Hand-over after the visit to the gimbal builder. They supply stabilised camera heads to a large drone manufacturer, which reopens prices every year. They need a brushless hollow-shaft gimbal motor for one axis, 10,000 a year.

**Duty**
- Carry a balanced 0.5 kg camera. The motor mostly holds still or makes small reversing moves, with no steps visible in the picture.
- 0.06 N m held continuously, 0.11 N m for seconds, and 2,180 rpm unloaded. The output must turn freely by hand with the power off.
- Survive a 98 N pull along the axis.
- Held at rated torque on an aluminium arm of 50 cm² in 25 °C air, the winding stays below 80 °C.
- Dry, dusty outdoor air. No water rating.

**Fit**
- At most 45 mm across and 20 mm between the mounting faces, leads excepted. At most 80 g.
- A 7.5 mm bundle of camera wires passes through the middle.
- Moving arm: four M2.5 screws on a 20 mm circle. Fixed arm: four M2.5 screws on a 25 mm circle, at 45 degrees to the leads. All enter up to 3 mm. Both arms are flat, so nothing may stand proud of either face.

**Supply**
- Their controller gives three phases from a 12 V, 25 W rail and limits the current to a crest of 2.6 A. It senses the camera's attitude itself, so the motor needs no position output.
- Its header has three 0.64 mm square pins at 2.54 mm pitch, 50 mm from the motor's rim.

**Price**
They aim at 24 euros each and will ask for about 3% less every year. We are a turned-parts and small-motor shop. The budget covers one new production tool, not several. We have no coil winder, and hand-soldered joints are our dearest minutes.

# The design

**What 0.06 N m has to do**

A balanced camera needs little torque, so the rating covers imbalance, wire drag and wind. 0.06 N m / (0.5 kg × 9.81) holds the camera 12 mm off balance, and 0.11 N m holds it 22 mm off. The motor does this at standstill, where it makes heat without moving air. Copper loss and the path for heat therefore matter more than efficiency at speed.

**Direct drive, with the rotor outside**

A 10:1 gearhead would cut the motor's torque, but its motor would have to run at 21,800 rpm. It would also add backlash and resist turning by hand. Direct drive avoids all three.

A rotor inside the stator loses on room. My stator is 8.5 mm deep radially. In a 45 mm envelope with a 1 mm housing, that leaves a rotor of about 26 mm. Torque goes with diameter squared, so (26/35)² gives 0.55 of the torque for the same length. The 6 mm core would have to grow to 11 mm, and the motor to about 22.7 mm, past the 20 mm limit.

So the rotor turns outside a 35 mm stator, and the motor is 40 mm across and 17.8 mm high. The bearings sit inside the stator and the base and add no height.

**Twenty-four teeth and 22 magnets**

Twelve teeth with 14 poles would be simpler to wind, but would cog 84 times a turn. Twenty-four with 22 cogs 264 times, in smaller steps, which suits slow camera moves.

The magnets are 6 × 2.5 × 1 mm, about half a pole wide. I estimate 12.7 µWb a tooth. Through a tooth 1.5 mm wide and 6 mm tall that is 1.4 T, or about 1.5 T after the insulation between sheets, so the teeth stay out of deep saturation. The air gap is 0.27 mm.

**Turns against heat**

Each tooth carries 26.5 turns of 0.28 mm copper. A phase has 4.1 m of wire: 0.0172 × 4.1 / 0.0616 mm² = 1.15 ohm, or 2.3 ohm between leads. The estimated constant is 0.063 N m per ampere rms, so 0.95 A rms gives 0.06 N m. The loss is 3 × 0.95² × 1.15 = 3.1 W cold. At the 2.6 A crest the torque is 0.063 × 2.6 / √2 = 0.116 N m.

Thinner wire would raise the resistance and make the motor safer on a bare 12 V supply, but it would heat more at the same torque. I keep the copper. The price is that a blocked motor without the controller's limit would draw 12 / 2.3 = 5.2 A, more than the plug's 3 A.

Four neighbouring teeth are wound from one unbroken wire. Six such groups have 12 ends to solder, where 24 separate coils would have 48. We have no winder, and a wire bender can't lay 636 turns through 1.2 mm slot openings, so the coated cores go out to a winding firm. Its price has to be quoted against the 24 euros, and this is the first place to look when the price talks return.

**A bore for 7.5 mm of wires**

A bearing with an 8 mm bore would leave a shaft wall of 0.25 mm round the bundle, too thin for any thread. I take two shielded 6700ZZ bearings, 10 × 15 × 4 mm. The shaft is 9.99 mm outside and 8.6 mm inside, in 420 stainless, hardened and ground.

The shaft's head sits in the rotor cap, 0.1 mm below its face. A brass nut on an M10 × 0.5 thread secures the other end. The cap's hub presses on the upper inner ring and the nut on the lower one, while both outer rings bear on a shoulder between them. Set to 0.03 N m, the nut gives roughly 0.03 / (0.18 × 0.010) = 17 N of preload. Rotor and camera weigh about 5.2 N, so there is no end play either way up.

A spring of 17 N would give way under the 98 N pull; the nut doesn't. Its setting shifts with temperature, because 4.5 mm of the clamped length (the 1.3 mm shoulder and 3.2 mm of cap) is aluminium on a steel shaft. Preload rises in heat and falls in cold, and by how much is to be tested.

At the shaft's thread root, about 9.39 mm across, the 98 N pull gives 98 / 11.1 mm² = 9 MPa. The nut has 1.9 mm of thread; with half of that length taken as metal, it sees 98 / (0.5 × π × 9.4 × 1.9 mm) = 3.5 MPa in shear.

**One aluminium base for heat and alignment**

The base is 6061-T6, with mounting plate and bearing tube in one piece. It carries heat from the core straight to the arm. Both bearing seats and the stator's seat are turned in one chucking, which protects the 0.27 mm air gap.

A die-cast base would still need those seats machined, and would take the one tool the budget allows. That tool goes to the laminations, 300,000 a year. Base, cap, ring, shaft and nut are all turned from bar or tube.

The core is glued on the tube and keyed by a flat. The axial pull bypasses the core, but I still size the bond for one and a half times that load: 147 N / (π × 17.9 × 5.5 mm) = 0.48 MPa.

The fixed arm's screws enter blind holes 3.7 mm deep with a 0.6 mm floor. Too long a screw stops in metal, short of the wiring.

**Cap and steel ring**

The cap is aluminium, 3 mm thick at its threads and 2 mm outside them to save mass. The ring is S355 steel, 1.2 mm thick, because it must carry the magnets' flux. It is pressed on the cap with 0.05 mm of interference and retaining compound. A comb of 22 notches in the cap spaces the magnets, so they need no separate jig for pitch.

**Leads kept off the rotor**

An FR4 ring under the coils takes all 12 wire ends and the three leads, and its tracks make the crossovers and the star point. No loose joint has to be sleeved by hand.

The 24 AWG silicone leads enter through closed 2.1 mm holes in the base's rim, which keeps them off the turning ring 0.5 mm above it. Their ends turn up into the board, are soldered through a window in the base, and are potted there. A pull on a lead goes into the base, not into the magnet wire. The leads run about 60 mm past the rim to a keyed three-way plug.

**Assembly and service**

1. Bond the laminations, coat them with epoxy powder, have them wound, and solder the board on.
2. Press the bearings into the base by their outer rings. Glue the stator on, centred in a fixture.
3. Fit, solder and pot the leads.
4. Press ring and shaft to the cap, and glue in the magnets.
5. Lower the rotor against the magnets' pull, then run up the nut with thread locker from below.
6. Crimp the contacts on the leads and push them into the plug.

The nut stays reachable from the base face, so the rotor can come off. The potted leads are not meant to be replaced.

**Check against the brief**

The model below doesn't have two limits needed in the gimbal builder's controller: a cut-back for a blocked camera and a cap on power at 25 W. The limits hold up release, and the builder has yet to agree to them; the winding firm's quote holds up only the price.

- Size: met, 40 mm across of 45 mm allowed and 17.8 mm high of 20 mm. Nothing stands proud of either face.
- Mass: met. The pieces and leads add up to the specified 70 g, against a limit of 80 g.
- Wire passage: met, 8.6 mm for a 7.5 mm bundle.
- Screw patterns and 3 mm entry: met, with M2.5 threads 3 mm long, four on a 20 mm circle in the cap and four on a 25 mm circle in the base, at 45 degrees to the leads. The cap's holes go right through, so a screw 5 mm in would rub on the fixed parts below.
- Header: met, with three matching sockets and 60 mm of reach for a header 50 mm away.
- Torque: 0.06 and 0.116 N m by calculation; to be tested, as the flux is an estimate.
- Speed: 12 V / 0.052 V s = 231 rad/s, about 2,200 rpm; to be tested.
- Supply: at standstill the crest current costs 1.5 × 2.6² × 1.15 = 12 W cold, within 25 W. Missed by 2 W when full current meets full voltage, at about 1,250 rpm: 1.5 × 6.9 V × 2.6 A = 27 W, so the controller must hold it back there.
- Winding temperature: estimated near 70 °C on the stated arm; to be tested with the rotor held where one phase carries its crest, as that phase then makes two thirds of the heat. A poorer arm could bring it to about 85 °C, and there is no thermistor. If the camera stays blocked, the 2.6 A crest drives the winding well past 25 + 45 × 12 / 3.1 = 200 °C, as copper resists more when hot, so the controller must drop to the rated crest of 0.95 × √2 = 1.34 A after some seconds; how many is to be tested.
- 98 N pull: low stress in shaft and nut; denting of the lower bearing's races is to be tested.
- 0.5 kg camera: carried with preload to spare when the axis is upright, at room temperature. With it level and the camera's centre 30 mm out, the bearings are only 5.3 mm apart and the lower one sees 4.9 × 36 / 5.3 = 33 N and the upper one 38 N. Tilt is to be tested.
- Smooth motion: to be tested.
- Free turning without power: not shown. There is no gear or brake, but the magnets' cogging and the drag of the preloaded bearings have yet to be measured.
- Dust: to be tested. Bearing shields, a low lip, narrow gaps and the potted window are there to keep it out, and the moving arm has to cover the cap's open screw holes.
- Price: not costed, so neither the 24 euros nor the 3% less every year is shown. Quotes for the bought parts and our own minutes have to be added up before we agree to either. Turned parts, a single press tool, six wire groups and the board serve it.

design.py (build123d, millimetres) builds the pieces and their assembly, and ends with product, the parts list, where each made piece names the folder of its shop programs. Its other words: bodies: what moves as one, the first standing still; joins: how the copies of a body hold; joints: a tree, each at 0 in the pose drawn; flexible: thin and springy; cables: drawn only; order: each copy with the way it comes from, and how far; show: about six seconds of the product at work; part_of: the larger machine; in_place: wound, tied or threaded where it sits; carries: the load of its use; yearly: how many are made in a year; spec: the ratings, loads, sizes and flows of such a product; drives: what moves each axis; tools: tool points with their payload.

FILE: design.py
"""Hollow-shaft gimbal motor: a direct-drive brushless outrunner with 24 teeth and 22 poles."""

import math

from build123d import *


# Outside; heights run from the base's mounting face
MOTOR_D = 40
MOTOR_H = 17.8
BASE_H = 3.9
RUNNING_GAP = 0.5
CAP_H = 3.8
CAP_CHAMFER = 0.7
BASE_CHAMFER = 0.3
EDGE_BREAK = 0.1
LEAD_IN = 0.3
ROTOR_ANGLE = 17  # the leads leave along +y
RING_Z = BASE_H + RUNNING_GAP
CAP_Z = MOTOR_H - CAP_H
RING_H = CAP_Z - RING_Z

# Mounting faces: 4 x M2.5 (ISO 261) each, through the cap and blind in the base; the mating screws enter up to 3
SCREW_D = 2.5
SCREW_PITCH = 0.45
SCREW_MOUTH_D = 2.7
SCREW_COUNT = 4
CAP_PCD = 20
BASE_PCD = 25
BASE_HOLE_ANGLE = 45
PLATE_T = 3  # of the cap, at its threads
BASE_THREAD_L, BASE_HOLE_L = 3, 3.7  # flat-bottomed: too long a screw stops in metal, short of board and coils

# Stator core
TEETH = 24
STATOR_D = 35
STATOR_BORE = 18
STATOR_Z = 6.8
SHEET_T = 0.2
SHEETS = 30
ROOT_R = 11.5
SHOE_R = 16.8  # underside of the pole shoes
TOOTH_W = 1.5
SLOT_OPENING = 1.2
SLOT_CORNER = 0.2
SLOT_RUN_OUT = 0.2  # a slot's outline ends this far past the rim
KEY_FLAT = 8.6  # from the axis to the flat that takes the stator's torque
COAT_T = 0.1  # epoxy on the end faces and in the slots
COAT_BORE, COAT_D = 21.6, 34.6  # seat and pole faces stay bare
STACK_H = SHEETS * SHEET_T
STACK_MIDDLE = STATOR_Z + STACK_H / 2
TOOTH_ANGLE = 360 / TEETH

# Winding: six groups of four teeth, each group one unbroken wire of 0.28 copper (IEC 60317, grade 2 enamel, class 180).
# 26.5 turns a tooth in two layers fill 32% of the lined slot. Two groups in series a phase (4.1 m), in star: 2.3 ohm between leads.
# With 12.7 uWb a tooth (1.5 T) the motor gives 0.052 N m an ampere through two leads, and 0.063 N m an ampere rms.
RATED_NM = 0.06  # at 0.95 A rms: 3.1 W cold; held at standstill on a 50 cm2 aluminium arm in air of 25 C, the winding settles near 70 C
PEAK_NM, PEAK_A = 0.11, 2.6  # the controller's limit on the current's crest, for seconds; 12 V drive it through a hot winding too
VOLTS, FREE_RPM = 12, 2180
PAYLOAD_KG = 0.5
GROUP_TEETH = 4
WIRE_D = 0.28  # the copper; like other coats, its enamel is left out
TURN_PITCH = WIRE_D + 0.04  # close wound, enamel to enamel
INNER_TURNS, OUTER_TURNS = 14.5, 12  # from the shoe to the root, and back
INNER_START, OUTER_START = 16.5, 12.3  # from the axis
LINK_BEND_R = 1  # where the wire crosses to the next tooth
TAIL_OUT = 0.5  # a group's two ends stand this far out under the board
GROUPS = TEETH // GROUP_TEETH
INNER_HALF_W = TOOTH_W / 2 + COAT_T + TURN_PITCH / 2
OUTER_HALF_W = INNER_HALF_W + TURN_PITCH
COIL_OVERHANG = OUTER_HALF_W + TURN_PITCH / 2  # beyond each face of the stack
GROUP_ANGLES = [90 + (k * GROUP_TEETH - (GROUP_TEETH - 1) / 2) * TOOTH_ANGLE for k in range(GROUPS)]  # of each group's first tooth

# Magnets and the ring that closes their circuit; the air gap is 0.27
POLES = 22
MAGNET_H, MAGNET_W, MAGNET_T = 6, 2.5, 1  # half a pole wide, which keeps the teeth out of saturation
RING_BORE = 37.6
GLUE_LINE = 0.03
MAGNET_Z = STACK_MIDDLE - MAGNET_H / 2
POLE_ANGLE = 360 / POLES

# Bearings 6700ZZ (ISO 15: 10 x 15 x 4)
BEARING_BORE, BEARING_D, BEARING_W = 10, 15, 4
BEARING_CORNER = 0.2
INNER_RING_D, OUTER_RING_BORE = 11.6, 13.4
BALL_D, BALLS, BALL_PLAY = 1.4, 15, 0.02
CAGE_W, CAGE_T = 0.5, 0.8
SHIELD_T, SHIELD_RECESS, SHIELD_BORE = 0.15, 0.2, 11.8
LOWER_BEARING_Z, UPPER_BEARING_Z = 4.2, 9.5
BEARING_SEAT_D = BEARING_D - 0.01  # M7: a tighter seat would bind these thin rings
BALL_CIRCLE_R = (BEARING_BORE + BEARING_D) / 4
TUBE_TOP = UPPER_BEARING_Z + BEARING_W

# Preload nut, M10 x 0.5 (ISO 261): run up to the lower inner ring with 0.03 N m (17 N on both bearings), and set with thread locker
NUT_THREAD_D, NUT_PITCH = 10, 0.5
NUT_D, NUT_H = 13, 3.4
NUT_NOSE = 0.4  # bears on the inner ring only
NUT_RECESS_D, NUT_RECESS_L = 10.4, 1.5  # clears the thread's run-out, and keeps the locker out of the bearing
NUT_SLOT_W, NUT_SLOT_L = 1.6, 0.7  # for a two-pronged driver
NUT_Z = LOWER_BEARING_Z - NUT_H

# Base
RECESS_D = 17.5  # room for the nut's driver
SHOULDER_BORE = 14  # between the bearings
BOSS_D = 21  # the stator stands on it
LIP_D, LIP_BORE, LIP_TOP = 37, 35.6, 5  # a dust lip inside the ring
SHELF_D, SHELF_Z = 29.5, 4.3  # holds the blind mounting holes
TRENCH_Z = 1.5  # the floor under the coils' soldered ends
TUBE_PLAY = 0.08  # for the punched bore and its glue; a fixture centres the stator while it cures
TUBE_D = STATOR_BORE - TUBE_PLAY
TUBE_FLAT = KEY_FLAT - TUBE_PLAY / 2
RELIEF_W, RELIEF_DEPTH = 0.5, 0.1  # at the shoulders of tube and shaft
WINDOW_W, WINDOW_L, WINDOW_CORNER = 9, 6.2, 1.7  # the leads are soldered and potted through it
WINDOW_START = 10.8  # from the axis
LEAD_HOLE_D, LEAD_MOUTH_D = 2.1, 2.5  # a closed hole for each lead keeps it off the turning ring

# Hollow shaft
SHAFT_BORE = 8.6
MOUTH_R = 0.4
HEAD_D = 12.8
HEAD_T = 1
HEAD_SINK = 0.1  # below the cap's face
SHAFT_Z = 0.4  # clear of the arm that the base is bolted to
BORE_CHAMFER = 0.15  # at the lower end
JOURNAL_D = BEARING_BORE - 0.01  # slides in the inner rings
SEAT_D = BEARING_BORE + 0.03  # pressed into the cap
SHAFT_THREAD_L = 3.2  # ends short of the lower bearing
SHAFT_L = MOTOR_H - HEAD_SINK - SHAFT_Z
JOURNAL_L = TUBE_TOP + BEARING_CORNER - SHAFT_Z

# Rotor cap; its own heights run from the face that meets the ring
COUNTERBORE_D = 13
COUNTERBORE_DEPTH = HEAD_T + HEAD_SINK
CAP_BORE = BEARING_BORE
HUB_D = INNER_RING_D  # bears on the upper inner ring only
SPIGOT_D = RING_BORE + 0.05  # pressed into the ring
SPIGOT_BORE = 35.6
COMB_H = 0.9  # teeth that space and key the magnets
NOTCH_W = MAGNET_W + 0.2
WEB_T, WEB_BORE = 2, 25  # the cap is thinner outside its threads
HUB_DROP = CAP_Z - TUBE_TOP
NOTCH_DROP = CAP_Z - MAGNET_Z - MAGNET_H
SPIGOT_H = NOTCH_DROP + COMB_H

# Terminal board: a ring of FR4, bonded under the coils' end turns; its tracks are the crossovers and the star point
BOARD_D, BOARD_BORE, BOARD_T = 35, 21.6, 0.8
COIL_HOLE_D, COIL_PAD_D = 0.6, 0.9
STRAND_HOLE_D, STRAND_PAD_D = 0.8, 1.4
STRAND_Y = 12.1  # the row of holes for the leads, each under a slot, clear of the end turns
BOARD_Z = STATOR_Z - COIL_OVERHANG - BOARD_T

# Leads (24 AWG silicone): in through the base's rim, turned up into the board, soldered there and potted
LEAD_D = 1.6
LEAD_PITCH = 3
LEAD_Z = 2
STRAND_D, STRAND_BEND_R = 0.7, 2.1  # the stripped and tinned end
SOLDER_H = 0.5  # its fillet
SLEEVE_WALL = 0.2
SLEEVE_Y, SLEEVE_L = 15, 7  # from inside the potting to 2 outside the rim
BED_Z = 0.3  # the potting ends inside the mounting face
JACKET_Y = STRAND_Y + STRAND_BEND_R
LEAD_X = {"A": LEAD_PITCH, "B": 0, "C": -LEAD_PITCH}

# Plug: three sockets at 2.54 for 0.64 square pins, keyed by two bevels
PLUG_PITCH, PIN_W = 2.54, 0.64
PLUG_W, PLUG_T, PLUG_L, PLUG_KEY = 8, 2.7, 14, 0.6
PLUG_NOSE, PLUG_MOUTH = 1, 1
LATCH_W, LATCH_L, LATCH_AT = 1.2, 2.5, 5  # windows for the contacts' lances
CONTACT_W, CONTACT_L, CONTACT_GRIP, SOCKET_L = 1.9, 12, 3, 6
PLUG_AT, PLUG_ANGLE = (-9, 80), 16
PLUG_PLACE = Location((*PLUG_AT, PLUG_T / 2), (0, 0, PLUG_ANGLE))
PLUG_X = {"A": PLUG_PITCH, "B": -PLUG_PITCH, "C": 0}

# Wiring. Teeth in order: AaAa bBbB CcCc aAaA BbBb cCcC. All groups are wound alike; current that enters
# one at its start gives a capital letter first, at its finish a small one.
START, FINISH = 0, -1  # a group's two ends
PHASE_GROUPS = {  # from the lead to the star point: each group, and the end at which the current enters it
    "A": [(0, START), (3, FINISH)],
    "B": [(1, FINISH), (4, START)],
    "C": [(2, START), (5, FINISH)],
}
LEAD_WAYS = {  # outside the motor; the left lead passes under the middle one
    "A": [(1.9, 33, 1.6), (1, 40, 1.5), (0, 47, 2), (-1.5, 54, 2.4), (-3.1, 61, 2.4), (-4.3, 68, 2)],
    "B": [(-0.1, 33, 2.5), (-0.6, 40, 2.5), (-1.6, 47, 2.5), (-3.4, 54, 2.5), (-5.5, 61, 2.5), (-7.6, 68, 2.1)],
    "C": [(-2.4, 33, 1.2), (-2.4, 40, 0.9), (-2.2, 47, 0.8), (-2.7, 54, 0.8), (-3.8, 61, 0.8), (-5.7, 68, 0.9)],
}
PHASES = len(PHASE_GROUPS)

UP, OUT = Vector(0, 0, 1), Vector(0, 1, 0)
BLACK = "#181a24"
FROM_BACK = (Align.CENTER, Align.MIN, Align.CENTER)


def corners(sketch, *points):
    """The sketch's vertices at these points."""
    return [sketch.vertices().sort_by_distance(point)[0] for point in points]


def lead_window():
    # The opening under the leads' joints
    with BuildSketch() as window:
        with Locations((0, WINDOW_START)):
            RectangleRounded(WINDOW_W, WINDOW_L, WINDOW_CORNER, align=(Align.CENTER, Align.MIN))
    return window.sketch


def lead_mouths():
    """Where the leads' holes meet the base's rim."""
    return [Vector(x, math.sqrt((MOTOR_D / 2) ** 2 - x**2), LEAD_Z) for x in LEAD_X.values()]


def make_base():
    """Mounting plate and bearing tube in one piece; origin in the mounting face."""
    rim, seat, tube = MOTOR_D / 2, BEARING_SEAT_D / 2, TUBE_D / 2
    window = lead_window()
    with BuildPart() as base:
        with BuildSketch(Plane.XZ) as section:
            Polygon(
                (RECESS_D / 2, 0), (rim, 0), (rim, BASE_H),
                (LIP_D / 2, BASE_H), (LIP_D / 2, LIP_TOP), (LIP_BORE / 2, LIP_TOP), (LIP_BORE / 2, TRENCH_Z),
                (SHELF_D / 2, TRENCH_Z), (SHELF_D / 2, SHELF_Z),
                (BOSS_D / 2, SHELF_Z), (BOSS_D / 2, STATOR_Z), (tube, STATOR_Z), (tube, TUBE_TOP),
                (seat, TUBE_TOP), (seat, UPPER_BEARING_Z), (SHOULDER_BORE / 2, UPPER_BEARING_Z),
                (SHOULDER_BORE / 2, LOWER_BEARING_Z + BEARING_W), (seat, LOWER_BEARING_Z + BEARING_W),
                (seat, LOWER_BEARING_Z), (RECESS_D / 2, LOWER_BEARING_Z), align=None)
            chamfer(corners(section, (rim, 0), (RECESS_D / 2, 0)), BASE_CHAMFER)
            chamfer(corners(section, (tube, TUBE_TOP), (seat, TUBE_TOP), (seat, LOWER_BEARING_Z), (BOSS_D / 2, STATOR_Z)), LEAD_IN)
            chamfer(corners(section, (rim, BASE_H), (LIP_D / 2, LIP_TOP)), EDGE_BREAK)
            with Locations((tube - RELIEF_DEPTH, STATOR_Z)):
                Rectangle(RELIEF_DEPTH, RELIEF_W, align=Align.MIN, mode=Mode.SUBTRACT)
        revolve(axis=Axis.Z)
        with Locations((0, -TUBE_FLAT, STATOR_Z)):  # the stator's flat
            Box(TUBE_D, TUBE_D, TUBE_TOP, align=(Align.CENTER, Align.MAX, Align.MIN), mode=Mode.SUBTRACT)
        extrude(window, amount=SHELF_Z, mode=Mode.SUBTRACT)
        with Locations(*[Plane(mouth, z_dir=OUT) for mouth in lead_mouths()]):
            CounterSinkHole(LEAD_HOLE_D / 2, LEAD_MOUTH_D / 2, rim - JACKET_Y, counter_sink_angle=90)
        with Locations(Rotation(180, 0, 0)), PolarLocations(BASE_PCD / 2, SCREW_COUNT, BASE_HOLE_ANGLE):
            CounterSinkHole(SCREW_D / 2, SCREW_MOUTH_D / 2, BASE_THREAD_L, counter_sink_angle=90)
            Hole((SCREW_D - SCREW_PITCH) / 2, BASE_HOLE_L)
    return base.part


def make_rotor_cap():
    """The output face, with spigot, magnet comb and hub; origin in the face that meets the ring."""
    rim, bore, spigot, recess = MOTOR_D / 2, CAP_BORE / 2, SPIGOT_D / 2, COUNTERBORE_D / 2
    head_seat = CAP_H - COUNTERBORE_DEPTH
    with BuildPart() as cap:
        with BuildSketch(Plane.XZ) as section:
            Polygon(
                (bore, -HUB_DROP), (HUB_D / 2, -HUB_DROP), (HUB_D / 2, CAP_H - PLATE_T),
                (WEB_BORE / 2, CAP_H - PLATE_T), (WEB_BORE / 2, CAP_H - WEB_T), (SPIGOT_BORE / 2, CAP_H - WEB_T),
                (SPIGOT_BORE / 2, -SPIGOT_H), (spigot, -SPIGOT_H), (spigot, 0), (rim, 0), (rim, CAP_H),
                (recess, CAP_H), (recess, head_seat), (bore, head_seat), align=None)
            chamfer(corners(section, (rim, CAP_H)), CAP_CHAMFER)
            chamfer(corners(section, (spigot, -SPIGOT_H), (bore, head_seat)), LEAD_IN)
            chamfer(corners(section, (rim, 0), (recess, CAP_H), (bore, -HUB_DROP)), EDGE_BREAK)
        revolve(axis=Axis.Z)
        with BuildSketch(Plane.XY.offset(-NOTCH_DROP)):  # one notch a magnet
            with PolarLocations((SPIGOT_D + SPIGOT_BORE) / 4, POLES):
                Rectangle(SPIGOT_D - SPIGOT_BORE, NOTCH_W)
        extrude(amount=-COMB_H, mode=Mode.SUBTRACT)
        with Locations((0, 0, CAP_H)), PolarLocations(CAP_PCD / 2, SCREW_COUNT):
            CounterSinkHole(SCREW_D / 2, SCREW_MOUTH_D / 2, PLATE_T, counter_sink_angle=90)
    return cap.part


def make_rotor_ring():
    """The steel band behind the magnets; origin in its lower edge."""
    rim, bore = MOTOR_D / 2, RING_BORE / 2
    with BuildPart() as ring:
        with BuildSketch(Plane.XZ) as section:
            with Locations((bore, 0)):
                Rectangle(rim - bore, RING_H, align=Align.MIN)
            chamfer(corners(section, (bore, 0), (bore, RING_H)), LEAD_IN)
            chamfer(corners(section, (rim, 0), (rim, RING_H)), EDGE_BREAK)
        revolve(axis=Axis.Z)
    return ring.part


def make_hollow_shaft():
    """Headed tube with press seat, journal and the nut's thread; origin in its lower end."""
    bore, journal, seat, head = SHAFT_BORE / 2, JOURNAL_D / 2, SEAT_D / 2, HEAD_D / 2
    neck = SHAFT_L - HEAD_T
    with BuildPart() as shaft:
        with BuildSketch(Plane.XZ) as section:
            Polygon(
                (bore, 0), (journal, 0), (journal, JOURNAL_L), (seat, JOURNAL_L), (seat, neck), (head, neck),
                (head, SHAFT_L), (bore, SHAFT_L), align=None)
            fillet(corners(section, (bore, SHAFT_L)), MOUTH_R)
            chamfer(corners(section, (journal, 0), (head, neck)), LEAD_IN)
            chamfer(corners(section, (bore, 0)), BORE_CHAMFER)
            chamfer(corners(section, (head, SHAFT_L)), EDGE_BREAK)
            with Locations((seat - RELIEF_DEPTH, neck - RELIEF_W)):
                Rectangle(RELIEF_DEPTH, RELIEF_W, align=Align.MIN, mode=Mode.SUBTRACT)
        revolve(axis=Axis.Z)
    return shaft.part


def slot_outline(coat=0):
    """Corners of the winding slot on +x, inside a coat of this thickness."""
    half = math.radians(TOOTH_ANGLE / 2)
    flank, shoe, mouth = TOOTH_W / 2 + coat, SHOE_R - coat, SLOT_OPENING / 2 - coat
    side = [Vector(along, -flank).rotate(Axis.Z, TOOTH_ANGLE / 2) for along in (ROOT_R + coat, shoe)]
    side += [Vector((shoe - mouth * math.sin(half)) / math.cos(half), mouth), Vector(STATOR_D / 2 + SLOT_RUN_OUT, mouth)]
    return [(p.X, -p.Y) for p in side] + [(p.X, p.Y) for p in side[::-1]]


def winding_slot(coat=0):
    with BuildSketch() as slot:
        Polygon(*slot_outline(coat), align=None)
        fillet([v for v in slot.vertices() if Vector(v).length < STATOR_D / 2], SLOT_CORNER - coat)
    return slot.sketch


def core_outline(outside, bore, coat=0):
    slot = winding_slot(coat)
    with BuildSketch() as core:
        Circle(outside / 2)
        Circle(bore / 2, mode=Mode.SUBTRACT)
        with PolarLocations(0, TEETH):
            add(slot, mode=Mode.SUBTRACT)
    return core.sketch


def make_lamination():
    # One sheet of the stator core
    outline = core_outline(STATOR_D, STATOR_BORE)
    with BuildPart() as sheet:
        with BuildSketch():
            add(outline)
            with Locations((0, -KEY_FLAT)):
                Rectangle(STATOR_BORE / 2, STATOR_BORE / 2 - KEY_FLAT, align=(Align.CENTER, Align.MAX))
        extrude(amount=SHEET_T)
    return sheet.part


def make_core_insulation():
    # The epoxy skin between core and coils; origin in the middle of the stack
    coated, bare = core_outline(COAT_D, COAT_BORE, COAT_T), core_outline(STATOR_D, STATOR_BORE)
    with BuildPart() as skin:
        extrude(coated, amount=STACK_H / 2 + COAT_T, both=True)
        extrude(bare, amount=STACK_H / 2, both=True, mode=Mode.SUBTRACT)
    return skin.part


def coil_legs():
    """Each pass of a group's wire through a slot, in order, up and down in turn: its place, and how high its layer's end turns rise.
    A tooth takes an odd number of passes, so the next one is wound in the other sense."""
    layers = ((INNER_START, -1, INNER_HALF_W, INNER_TURNS), (OUTER_START, 1, OUTER_HALF_W, OUTER_TURNS))
    passes = [(start + way * k * TURN_PITCH / 2, half) for start, way, half, turns in layers for k in range(round(2 * turns))]
    return [(Vector(along, (-1) ** k * half).rotate(Axis.Z, tooth * TOOTH_ANGLE), half)
            for tooth in range(GROUP_TEETH) for k, (along, half) in enumerate(passes)]


def coil_end(group, end):
    return coil_legs()[end][0].rotate(Axis.Z, GROUP_ANGLES[group])


def coil_path():
    """The wire's centre line, from start to finish: each pass, and the end turn or link that leads to the next."""
    legs, tail = coil_legs(), UP * (BOARD_Z - TAIL_OUT - STACK_MIDDLE)
    edges, at = [], legs[START][0] + tail
    for k, ((leg, rise), (next_leg, next_rise)) in enumerate(zip(legs, legs[1:])):
        way, across = UP * (-1) ** k, (next_leg - leg).normalized()
        link = (k + 1) % (len(legs) // GROUP_TEETH) == 0
        radius = LINK_BEND_R if link else (next_leg - leg).length / 2
        start, end = (place + way * (STACK_H / 2 + max(rise, next_rise) - radius) for place in (leg, next_leg))
        edges.append(Edge.make_line(at, start))
        if link:
            first, second = start + (way + across) * radius, end + (way - across) * radius
            edges += [Edge.make_tangent_arc(start, way, first), Edge.make_line(first, second), Edge.make_tangent_arc(second, across, end)]
        else:
            edges.append(Edge.make_tangent_arc(start, way, end))
        at = end
    return [*edges, Edge.make_line(at, legs[FINISH][0] + tail)]


def make_coil():
    # One wire round four neighbouring teeth, the first on +x; origin in the middle of the stack
    path = coil_path()
    with BuildPart() as coil:
        with BuildSketch(Plane(path[START] @ 0)):
            Circle(WIRE_D / 2)
        sweep(path=Wire(path), clean=False)
    return coil.part


def make_terminal_board():
    # Takes the twelve ends of the coil groups and the three leads in plated holes
    with BuildPart() as board:
        with BuildSketch():
            Circle(BOARD_D / 2)
            Circle(BOARD_BORE / 2, mode=Mode.SUBTRACT)
            with Locations(*[coil_end(group, end) for group in range(GROUPS) for end in (START, FINISH)]):
                Circle(COIL_HOLE_D / 2, mode=Mode.SUBTRACT)
            with Locations(*[(x, STRAND_Y) for x in LEAD_X.values()]):
                Circle(STRAND_HOLE_D / 2, mode=Mode.SUBTRACT)
        extrude(amount=BOARD_T)
    return board.part


def make_magnet():
    # An arc that lies in the ring's bore on +x
    back = RING_BORE / 2 - GLUE_LINE
    with BuildPart() as magnet:
        with BuildSketch():
            Circle(back)
            Circle(back - MAGNET_T, mode=Mode.SUBTRACT)
            Rectangle(RING_BORE, MAGNET_W, align=(Align.MIN, Align.CENTER), mode=Mode.INTERSECT)
        extrude(amount=MAGNET_H)
    return magnet.part


def bearing_ring(bore, outside, seat):
    """The section of a ring with its raceway; its corners are broken at the diameter that is seated."""
    with BuildSketch() as section:
        with Locations((bore / 2, 0)):
            Rectangle((outside - bore) / 2, BEARING_W, align=Align.MIN)
        chamfer(corners(section, (seat / 2, 0), (seat / 2, BEARING_W)), BEARING_CORNER)
        with Locations((BALL_CIRCLE_R, BEARING_W / 2)):
            Circle(BALL_D / 2 + BALL_PLAY, mode=Mode.SUBTRACT)
    return section.sketch


def make_bearing_outer_ring():
    section = bearing_ring(OUTER_RING_BORE, BEARING_D, BEARING_D)
    with BuildPart() as ring:
        with BuildSketch(Plane.XZ):
            add(section)
            with Locations((SHIELD_BORE / 2, SHIELD_RECESS), (SHIELD_BORE / 2, BEARING_W - SHIELD_RECESS - SHIELD_T)):
                Rectangle((OUTER_RING_BORE - SHIELD_BORE) / 2, SHIELD_T, align=Align.MIN)
        revolve(axis=Axis.Z)
    return ring.part


def make_bearing_inner_ring():
    section = bearing_ring(BEARING_BORE, INNER_RING_D, BEARING_BORE)
    with BuildPart() as ring:
        with BuildSketch(Plane.XZ):
            add(section)
        revolve(axis=Axis.Z)
    return ring.part


def make_bearing_balls():
    with BuildPart() as balls:
        with BuildSketch(Plane.XZ):  # cage
            with Locations((BALL_CIRCLE_R, BEARING_W / 2)):
                Rectangle(CAGE_W, CAGE_T, align=(Align.CENTER, Align.MIN))
        revolve(axis=Axis.Z)
        with Locations((0, 0, BEARING_W / 2)), PolarLocations(BALL_CIRCLE_R, BALLS):
            Sphere(BALL_D / 2, rotation=(0, 90, 0))
    return balls.part


def make_preload_nut():
    # Holds the rotor on and takes the play out of both bearings; origin in its slotted face
    bore, recess, nose, rim = NUT_THREAD_D / 2, NUT_RECESS_D / 2, INNER_RING_D / 2, NUT_D / 2
    with BuildPart() as nut:
        with BuildSketch(Plane.XZ) as section:
            Polygon(
                (bore, 0), (rim, 0), (rim, NUT_H - NUT_NOSE), (nose, NUT_H - NUT_NOSE), (nose, NUT_H),
                (recess, NUT_H), (recess, NUT_H - NUT_RECESS_L), (bore, NUT_H - NUT_RECESS_L), align=None)
            chamfer(corners(section, (rim, 0)), LEAD_IN)
        revolve(axis=Axis.Z)
        Box(2 * NUT_D, NUT_SLOT_W, NUT_SLOT_L, align=(Align.CENTER, Align.CENTER, Align.MIN), mode=Mode.SUBTRACT)
    return nut.part


def make_lead_joint():
    # A lead's tinned strands with their solder; origin in the board's underside, the jacket toward +y
    drop = BOARD_Z - LEAD_Z
    with BuildPart() as joint:
        with BuildLine(Plane.YZ) as strands:
            upright = Line((0, 0), (0, STRAND_BEND_R - drop))
            TangentArc(upright @ 1, (STRAND_BEND_R, -drop), tangent=upright % 1)
        with BuildSketch():
            Circle(STRAND_D / 2)
        sweep(path=strands.wire())
        Cone(STRAND_HOLE_D / 2, STRAND_PAD_D / 2, SOLDER_H, align=(Align.CENTER, Align.CENTER, Align.MAX))
        Cylinder(STRAND_HOLE_D / 2, BOARD_T, align=(Align.CENTER, Align.CENTER, Align.MIN))
    return joint.part


def make_lead_sleeve():
    # Heat-shrink tube on a lead's jacket: its bush in the base's rim; along +y
    with BuildPart() as sleeve:
        with BuildSketch(Plane.XZ):
            Circle(LEAD_D / 2 + SLEEVE_WALL)
            Circle(LEAD_D / 2, mode=Mode.SUBTRACT)
        extrude(amount=-SLEEVE_L)
    return sleeve.part


def make_lead_bedding():
    # Epoxy that fills the window up to the board: it locks the leads' hooked ends and their sleeves to the base
    window, joint = lead_window(), make_lead_joint()
    with BuildPart() as bed:
        with BuildSketch(Plane.XY.offset(BED_Z)):
            add(window)
        extrude(amount=BOARD_Z - BED_Z)
        with Locations(*[(x, STRAND_Y, BOARD_Z) for x in LEAD_X.values()]):
            add(joint, mode=Mode.SUBTRACT)
        for start, radius in ((JACKET_Y, LEAD_D / 2), (SLEEVE_Y, LEAD_D / 2 + SLEEVE_WALL)):
            with BuildSketch(Plane.XZ.offset(-start)):
                with Locations(*[(x, LEAD_Z) for x in LEAD_X.values()]):
                    Circle(radius)
            extrude(amount=-WINDOW_L, mode=Mode.SUBTRACT)
    return bed.part


def make_plug_housing():
    # Origin in the middle of its rear face; the pins enter from +y
    with BuildPart() as housing:
        Box(PLUG_W, PLUG_L, PLUG_T, align=FROM_BACK)
        chamfer(housing.edges().filter_by(Axis.Y).group_by(Axis.Z)[0], PLUG_KEY)
        with GridLocations(PLUG_PITCH, 0, PHASES, 1):
            Box(CONTACT_W, PLUG_L - PLUG_NOSE, CONTACT_W, align=FROM_BACK, mode=Mode.SUBTRACT)
            Box(PLUG_MOUTH, PLUG_L, PLUG_MOUTH, align=FROM_BACK, mode=Mode.SUBTRACT)
            with Locations((0, LATCH_AT, PLUG_T / 2)):
                Box(LATCH_W, LATCH_L, PLUG_T, align=FROM_BACK, mode=Mode.SUBTRACT)
    return housing.part


def make_plug_contact():
    # Crimp socket; origin in the mouth that takes the lead
    with BuildPart() as contact:
        Box(CONTACT_W, CONTACT_L, CONTACT_W, align=FROM_BACK)
        with BuildSketch(Plane.XZ):
            Circle(LEAD_D / 2)
        extrude(amount=-CONTACT_GRIP, mode=Mode.SUBTRACT)
        with Locations((0, CONTACT_L - SOCKET_L, 0)):
            Box(PIN_W, SOCKET_L, PIN_W, align=FROM_BACK, mode=Mode.SUBTRACT)
    return contact.part


def cable(d, finish, points):
    return {"d": d, "finish": finish, "through": [["stator", list(at), list(heading.normalized())] for at, heading in points]}


def contact_place(phase):
    return PLUG_PLACE * Location((PLUG_X[phase], PLUG_L - PLUG_NOSE - CONTACT_L, 0))


def lead(phase):
    """From its soldered joint, out through its sleeve, to its contact in the plug."""
    inside = [Vector(LEAD_X[phase], y, LEAD_Z) for y in (JACKET_Y, SLEEVE_Y + SLEEVE_L)]
    plug = [(contact_place(phase) * Location((0, y, 0))).position for y in (-LEAD_D, CONTACT_GRIP)]
    free = [inside[-1], *map(Vector, LEAD_WAYS[phase]), plug[0]]
    between = [(at, after - before) for before, at, after in zip(free, free[1:], free[2:])]
    return cable(LEAD_D, f"{BLACK} rubber", [(at, OUT) for at in inside] + between + [(at, plug[1] - plug[0]) for at in plug])


def copies(name, count):
    return [f"{name}-{k + 1}" for k in range(count)]


def thread(d, pitch, at, start, length, male=False):
    return {"male": male, "d": d, "pitch": pitch, "from": [at.X, at.Y, start], "to": [at.X, at.Y, start + length]}


def tapped(pcd, first_angle, face, depth):
    holes = [Vector(pcd / 2, 0).rotate(Axis.Z, first_angle + k * 360 / SCREW_COUNT) for k in range(SCREW_COUNT)]
    return [thread(SCREW_D, SCREW_PITCH, hole, face, depth) for hole in holes]


if __name__ == "__main__":
    lamination, coil, magnet = make_lamination(), make_coil(), make_magnet()
    outer_ring, inner_ring, balls = make_bearing_outer_ring(), make_bearing_inner_ring(), make_bearing_balls()
    lead_joint, lead_sleeve, contact = make_lead_joint(), make_lead_sleeve(), make_plug_contact()
    bearing_places = [Location((0, 0, z)) for z in (LOWER_BEARING_Z, UPPER_BEARING_Z)]
    pole_places = [Location((0, 0, MAGNET_Z), (0, 0, ROTOR_ANGLE + k * POLE_ANGLE)) for k in range(POLES)]
    assembly = Compound(children=[
        Location() * make_base(),  # Base-1
        *[Location((0, 0, STATOR_Z + k * SHEET_T)) * lamination for k in range(SHEETS)],  # Stator lamination
        Location((0, 0, STACK_MIDDLE)) * make_core_insulation(),  # Core insulation-1
        *[Location((0, 0, STACK_MIDDLE), (0, 0, angle)) * coil for angle in GROUP_ANGLES],  # Stator coil
        Location((0, 0, BOARD_Z)) * make_terminal_board(),  # Terminal board-1
        *[place * outer_ring for place in bearing_places],  # Bearing outer ring
        *[place * balls for place in bearing_places],  # Bearing balls
        *[place * inner_ring for place in bearing_places],  # Bearing inner ring
        *[Location((x, STRAND_Y, BOARD_Z)) * lead_joint for x in LEAD_X.values()],  # Lead joint
        *[Location((x, SLEEVE_Y, LEAD_Z)) * lead_sleeve for x in LEAD_X.values()],  # Lead sleeve
        Location() * make_lead_bedding(),  # Lead bedding-1
        Location((0, 0, CAP_Z), (0, 0, ROTOR_ANGLE)) * make_rotor_cap(),  # Rotor cap-1
        Location((0, 0, RING_Z)) * make_rotor_ring(),  # Rotor ring-1
        Location((0, 0, SHAFT_Z)) * make_hollow_shaft(),  # Hollow shaft-1
        *[place * magnet for place in pole_places[0::2]],  # North magnet
        *[place * magnet for place in pole_places[1::2]],  # South magnet
        Location((0, 0, NUT_Z)) * make_preload_nut(),  # Preload nut-1
        PLUG_PLACE * make_plug_housing(),  # Plug housing-1
        *[contact_place(phase) * contact for phase in PLUG_X],  # Plug contact
    ])

SHEET_COPIES = copies("Stator lamination", SHEETS)
COIL_COPIES = copies("Stator coil", GROUPS)
MAGNET_COPIES = copies("North magnet", POLES // 2) + copies("South magnet", POLES // 2)
JOINT_COPIES, SLEEVE_COPIES = copies("Lead joint", PHASES), copies("Lead sleeve", PHASES)
BEARING = {"bought": "ball bearing 6700ZZ, 10 x 15 x 4, shielded", "material": "bearing steel", "finish": "ground steel"}
MAGNET = {"material": "sintered neodymium", "finish": "nickel", "grams": 0.11}
PLUG = "keyed 3-way crimp plug, JR servo type, 2.54 pitch, 3 A"

product = {
    "name": "Hollow-shaft brushless gimbal motor",
    "yearly": 10000,
    "part_of": "camera gimbal",
    "pieces": {
        "Base": {"folder": "base", "material": "aluminium 6061-T6", "finish": f"{BLACK} anodised aluminium",
                 "threads": tapped(BASE_PCD, BASE_HOLE_ANGLE, 0, BASE_THREAD_L)},
        "Rotor cap": {"folder": "rotor_cap", "material": "aluminium 6061-T6", "finish": f"{BLACK} anodised aluminium",
                      "threads": tapped(CAP_PCD, 0, CAP_H, -PLATE_T)},
        "Rotor ring": {"folder": "rotor_ring", "material": "structural steel S355", "finish": f"{BLACK} paint"},
        "Hollow shaft": {"folder": "hollow_shaft", "material": "stainless steel 420", "finish": "stainless steel",
                         "threads": [thread(NUT_THREAD_D, NUT_PITCH, Vector(), 0, SHAFT_THREAD_L, male=True)]},
        "Preload nut": {"folder": "preload_nut", "material": "brass C360", "finish": "brass",
                        "threads": [thread(NUT_THREAD_D, NUT_PITCH, Vector(), 0, NUT_H - NUT_RECESS_L)]},
        "Stator lamination": {"folder": "stator_lamination", "material": "electrical steel M270-35A", "finish": "steel"},
        # a winding firm lays the wire on the coated core
        "Stator coil": {"bought": "winding of 0.28 copper wire, grade 2 enamel, class 180, 106 turns over four teeth, wound on our core",
                        "material": "enamelled copper", "finish": "copper", "grams": 1.12, "flexible": True},
        "Terminal board": {"folder": "terminal_board", "material": "FR4", "finish": "green plastic"},
        # only the powder is bought; the maker fuses it on the bonded stack
        "Core insulation": {"bought": "epoxy resin, insulating powder class F, fused on", "material": "resin", "finish": "#6b8f2e plastic", "grams": 0.4},
        "North magnet": {"bought": "neodymium arc magnet N35SH, 6 x 2.5 x 1, north inside", **MAGNET},
        "South magnet": {"bought": "neodymium arc magnet N35SH, 6 x 2.5 x 1, south inside", **MAGNET},
        "Bearing outer ring": {**BEARING, "grams": 1},
        "Bearing balls": {**BEARING, "grams": 0.2},
        "Bearing inner ring": {**BEARING, "grams": 0.7},
        # solder, sleeving and potting are bought as stock, and drawn as they lie in the motor
        "Lead joint": {"bought": "lead-free solder SAC305", "material": "tin", "finish": "tin", "grams": 0.02},
        "Lead sleeve": {"bought": "heat-shrink sleeve 2.0 / 1.0, thin single wall 0.25, 125 C", "material": "polyolefin", "finish": "black plastic",
                        "grams": 0.01, "flexible": True},
        "Lead bedding": {"bought": "black epoxy potting resin, non-sag, class F", "material": "resin", "finish": "black plastic", "grams": 0.27},
        "Plug housing": {"bought": PLUG, "material": "PA6", "finish": "black plastic", "grams": 0.2},
        "Plug contact": {"bought": PLUG, "material": "brass", "finish": "tin", "grams": 0.08},
    },
    "bodies": {
        "stator": ["Base-1"],  # the balls and their cages stand with it, though they roll round
        "rotor": ["Rotor cap-1", "Rotor ring-1", "Hollow shaft-1", *MAGNET_COPIES, *copies("Bearing inner ring", 2), "Preload nut-1"],
    },
    "joins": [
        # ring, shaft and outer rings also take retaining compound, which holds them in heat and cold
        ["Rotor ring-1", "Rotor cap-1", "press"],
        ["Hollow shaft-1", "Rotor cap-1", "press"],
        *[[ring, "Base-1", "press"] for ring in copies("Bearing outer ring", 2)],
        *[[magnet, "Rotor ring-1", "glue"] for magnet in MAGNET_COPIES],
        *[[lower, upper, "glue"] for lower, upper in zip(SHEET_COPIES, SHEET_COPIES[1:])],
        *[[sheet, "Base-1", "glue"] for sheet in SHEET_COPIES[math.ceil(RELIEF_W / SHEET_T):]],
        *[["Core insulation-1", sheet, "glue"] for sheet in (SHEET_COPIES[0], SHEET_COPIES[-1])],  # fused on every sheet
        *[[coil, "Core insulation-1", "glue"] for coil in COIL_COPIES],  # the turns are fixed with resin
        *[[coil, "Terminal board-1", "solder"] for coil in COIL_COPIES],  # both ends; a bead of the same resin bonds the board to the end turns
        *[[joint, "Terminal board-1", "solder"] for joint in JOINT_COPIES],
        *[["Lead bedding-1", piece, "glue"] for piece in ("Base-1", "Terminal board-1", *SLEEVE_COPIES)],
        ["Preload nut-1", "Hollow shaft-1", "glue"],  # thread locker
    ],
    "joints": [{"name": "rotor", "type": "hinge", "on": "stator", "moves": "rotor", "at": [0, 0, STACK_MIDDLE], "axis": [0, 0, 1]}],
    "drives": [{"joint": "rotor", "by": ["Stator coil-1", "North magnet-1"],
                "rated": RATED_NM, "peak": PEAK_NM, "speed": FREE_RPM * 360 / 60, "brake": False}],
    "tools": [{"on": "Rotor cap-1", "at": [0, 0, MOTOR_H], "payload_kg": PAYLOAD_KG}],  # balanced about the axis
    "carries": [{"on": ["Rotor cap-1"], "newtons": round(9.81 * PAYLOAD_KG, 1)}],
    # Supply: one rail, three phases from the gimbal controller's 12 V bridge, 0.95 A rms rated, limited there to a crest of 2.6 A.
    # Plug contacts 1 to 3 (3 A) -> leads A, B, C (24 AWG, 3.5 A) -> terminal board (2 oz tracks) -> two coil groups each -> star point on the board.
    "cables": [lead(phase) for phase in LEAD_X],
    "order": [
        {"put": ["Base-1"]},
        {"put": ["Bearing outer ring-1", "Bearing balls-1", "Bearing inner ring-1"], "from": [0, 0, -1], "travel": 10},
        {"put": ["Bearing outer ring-2", "Bearing balls-2", "Bearing inner ring-2"], "from": [0, 0, 1], "travel": 10},
        {"group": "wound stator", "steps": [
            {"put": SHEET_COPIES[:1]},
            *[{"put": [sheet], "from": [0, 0, 1], "travel": 5} for sheet in SHEET_COPIES[1:]],
            {"put": ["Core insulation-1"], "in_place": "poured"},  # sprayed on as powder and fused
            {"put": COIL_COPIES, "in_place": "wound"},
            {"put": ["Terminal board-1"], "from": [0, 0, -1], "travel": 5},  # over the twelve ends, which are soldered and clipped
        ]},
        {"put": ["@wound stator"], "from": [0, 0, 1], "travel": 15},
        # each lead is pushed in with its sleeve, and its end is turned up and soldered through the window
        {"put": SLEEVE_COPIES, "from": [0, 1, 0], "travel": 8},
        {"put": JOINT_COPIES, "from": [0, 0, -1], "travel": 8},
        {"put": ["Lead bedding-1"], "in_place": "poured"},
        {"group": "rotor", "steps": [
            {"put": ["Rotor cap-1"]},
            {"put": ["Rotor ring-1"], "from": [0, 0, -1], "travel": 5},
            {"put": ["Hollow shaft-1"], "from": [0, 0, 1], "travel": 20},
            {"put": MAGNET_COPIES, "from": [0, 0, -1], "travel": 15},
        ]},
        {"put": ["@rotor"], "from": [0, 0, 1], "travel": 20},
        {"put": ["Preload nut-1"], "from": [0, 0, -1], "travel": 6},
        # each contact is crimped on its lead and pushed in from the rear
        {"put": ["Plug housing-1", *copies("Plug contact", PHASES)], "from": [0, 0, 1], "travel": 10},
    ],
    "show": [
        {"move": {"rotor": 60}, "seconds": 1},
        {"move": {"rotor": -60}, "seconds": 1.5},
        {"move": {"rotor": 0}, "seconds": 1},
        {"move": {"rotor": 720}, "seconds": 2.5},
    ],
    "spec": {
        "grams": 70, "size": [None, None, MOTOR_H], "volts": VOLTS, "watts": 25,
        "mates": [["Rotor cap-1", f"PCD {CAP_PCD}"], ["Base-1", f"PCD {BASE_PCD}"]],
        "loads": [{"on": "Hollow shaft-1", "newtons": 98, "way": [0, 0, 1]},
                  # the pull-off load acts all round the underside of the bonded stack (0.5 MPa in its glue), not on one sheet
                  {"on": SHEET_COPIES[0], "newtons": 147, "way": [0, 0, 1], "at": [COAT_BORE / 2, 0, STATOR_Z]},
                  {"joint": "rotor", "newton_metres": PEAK_NM}],
    },
}
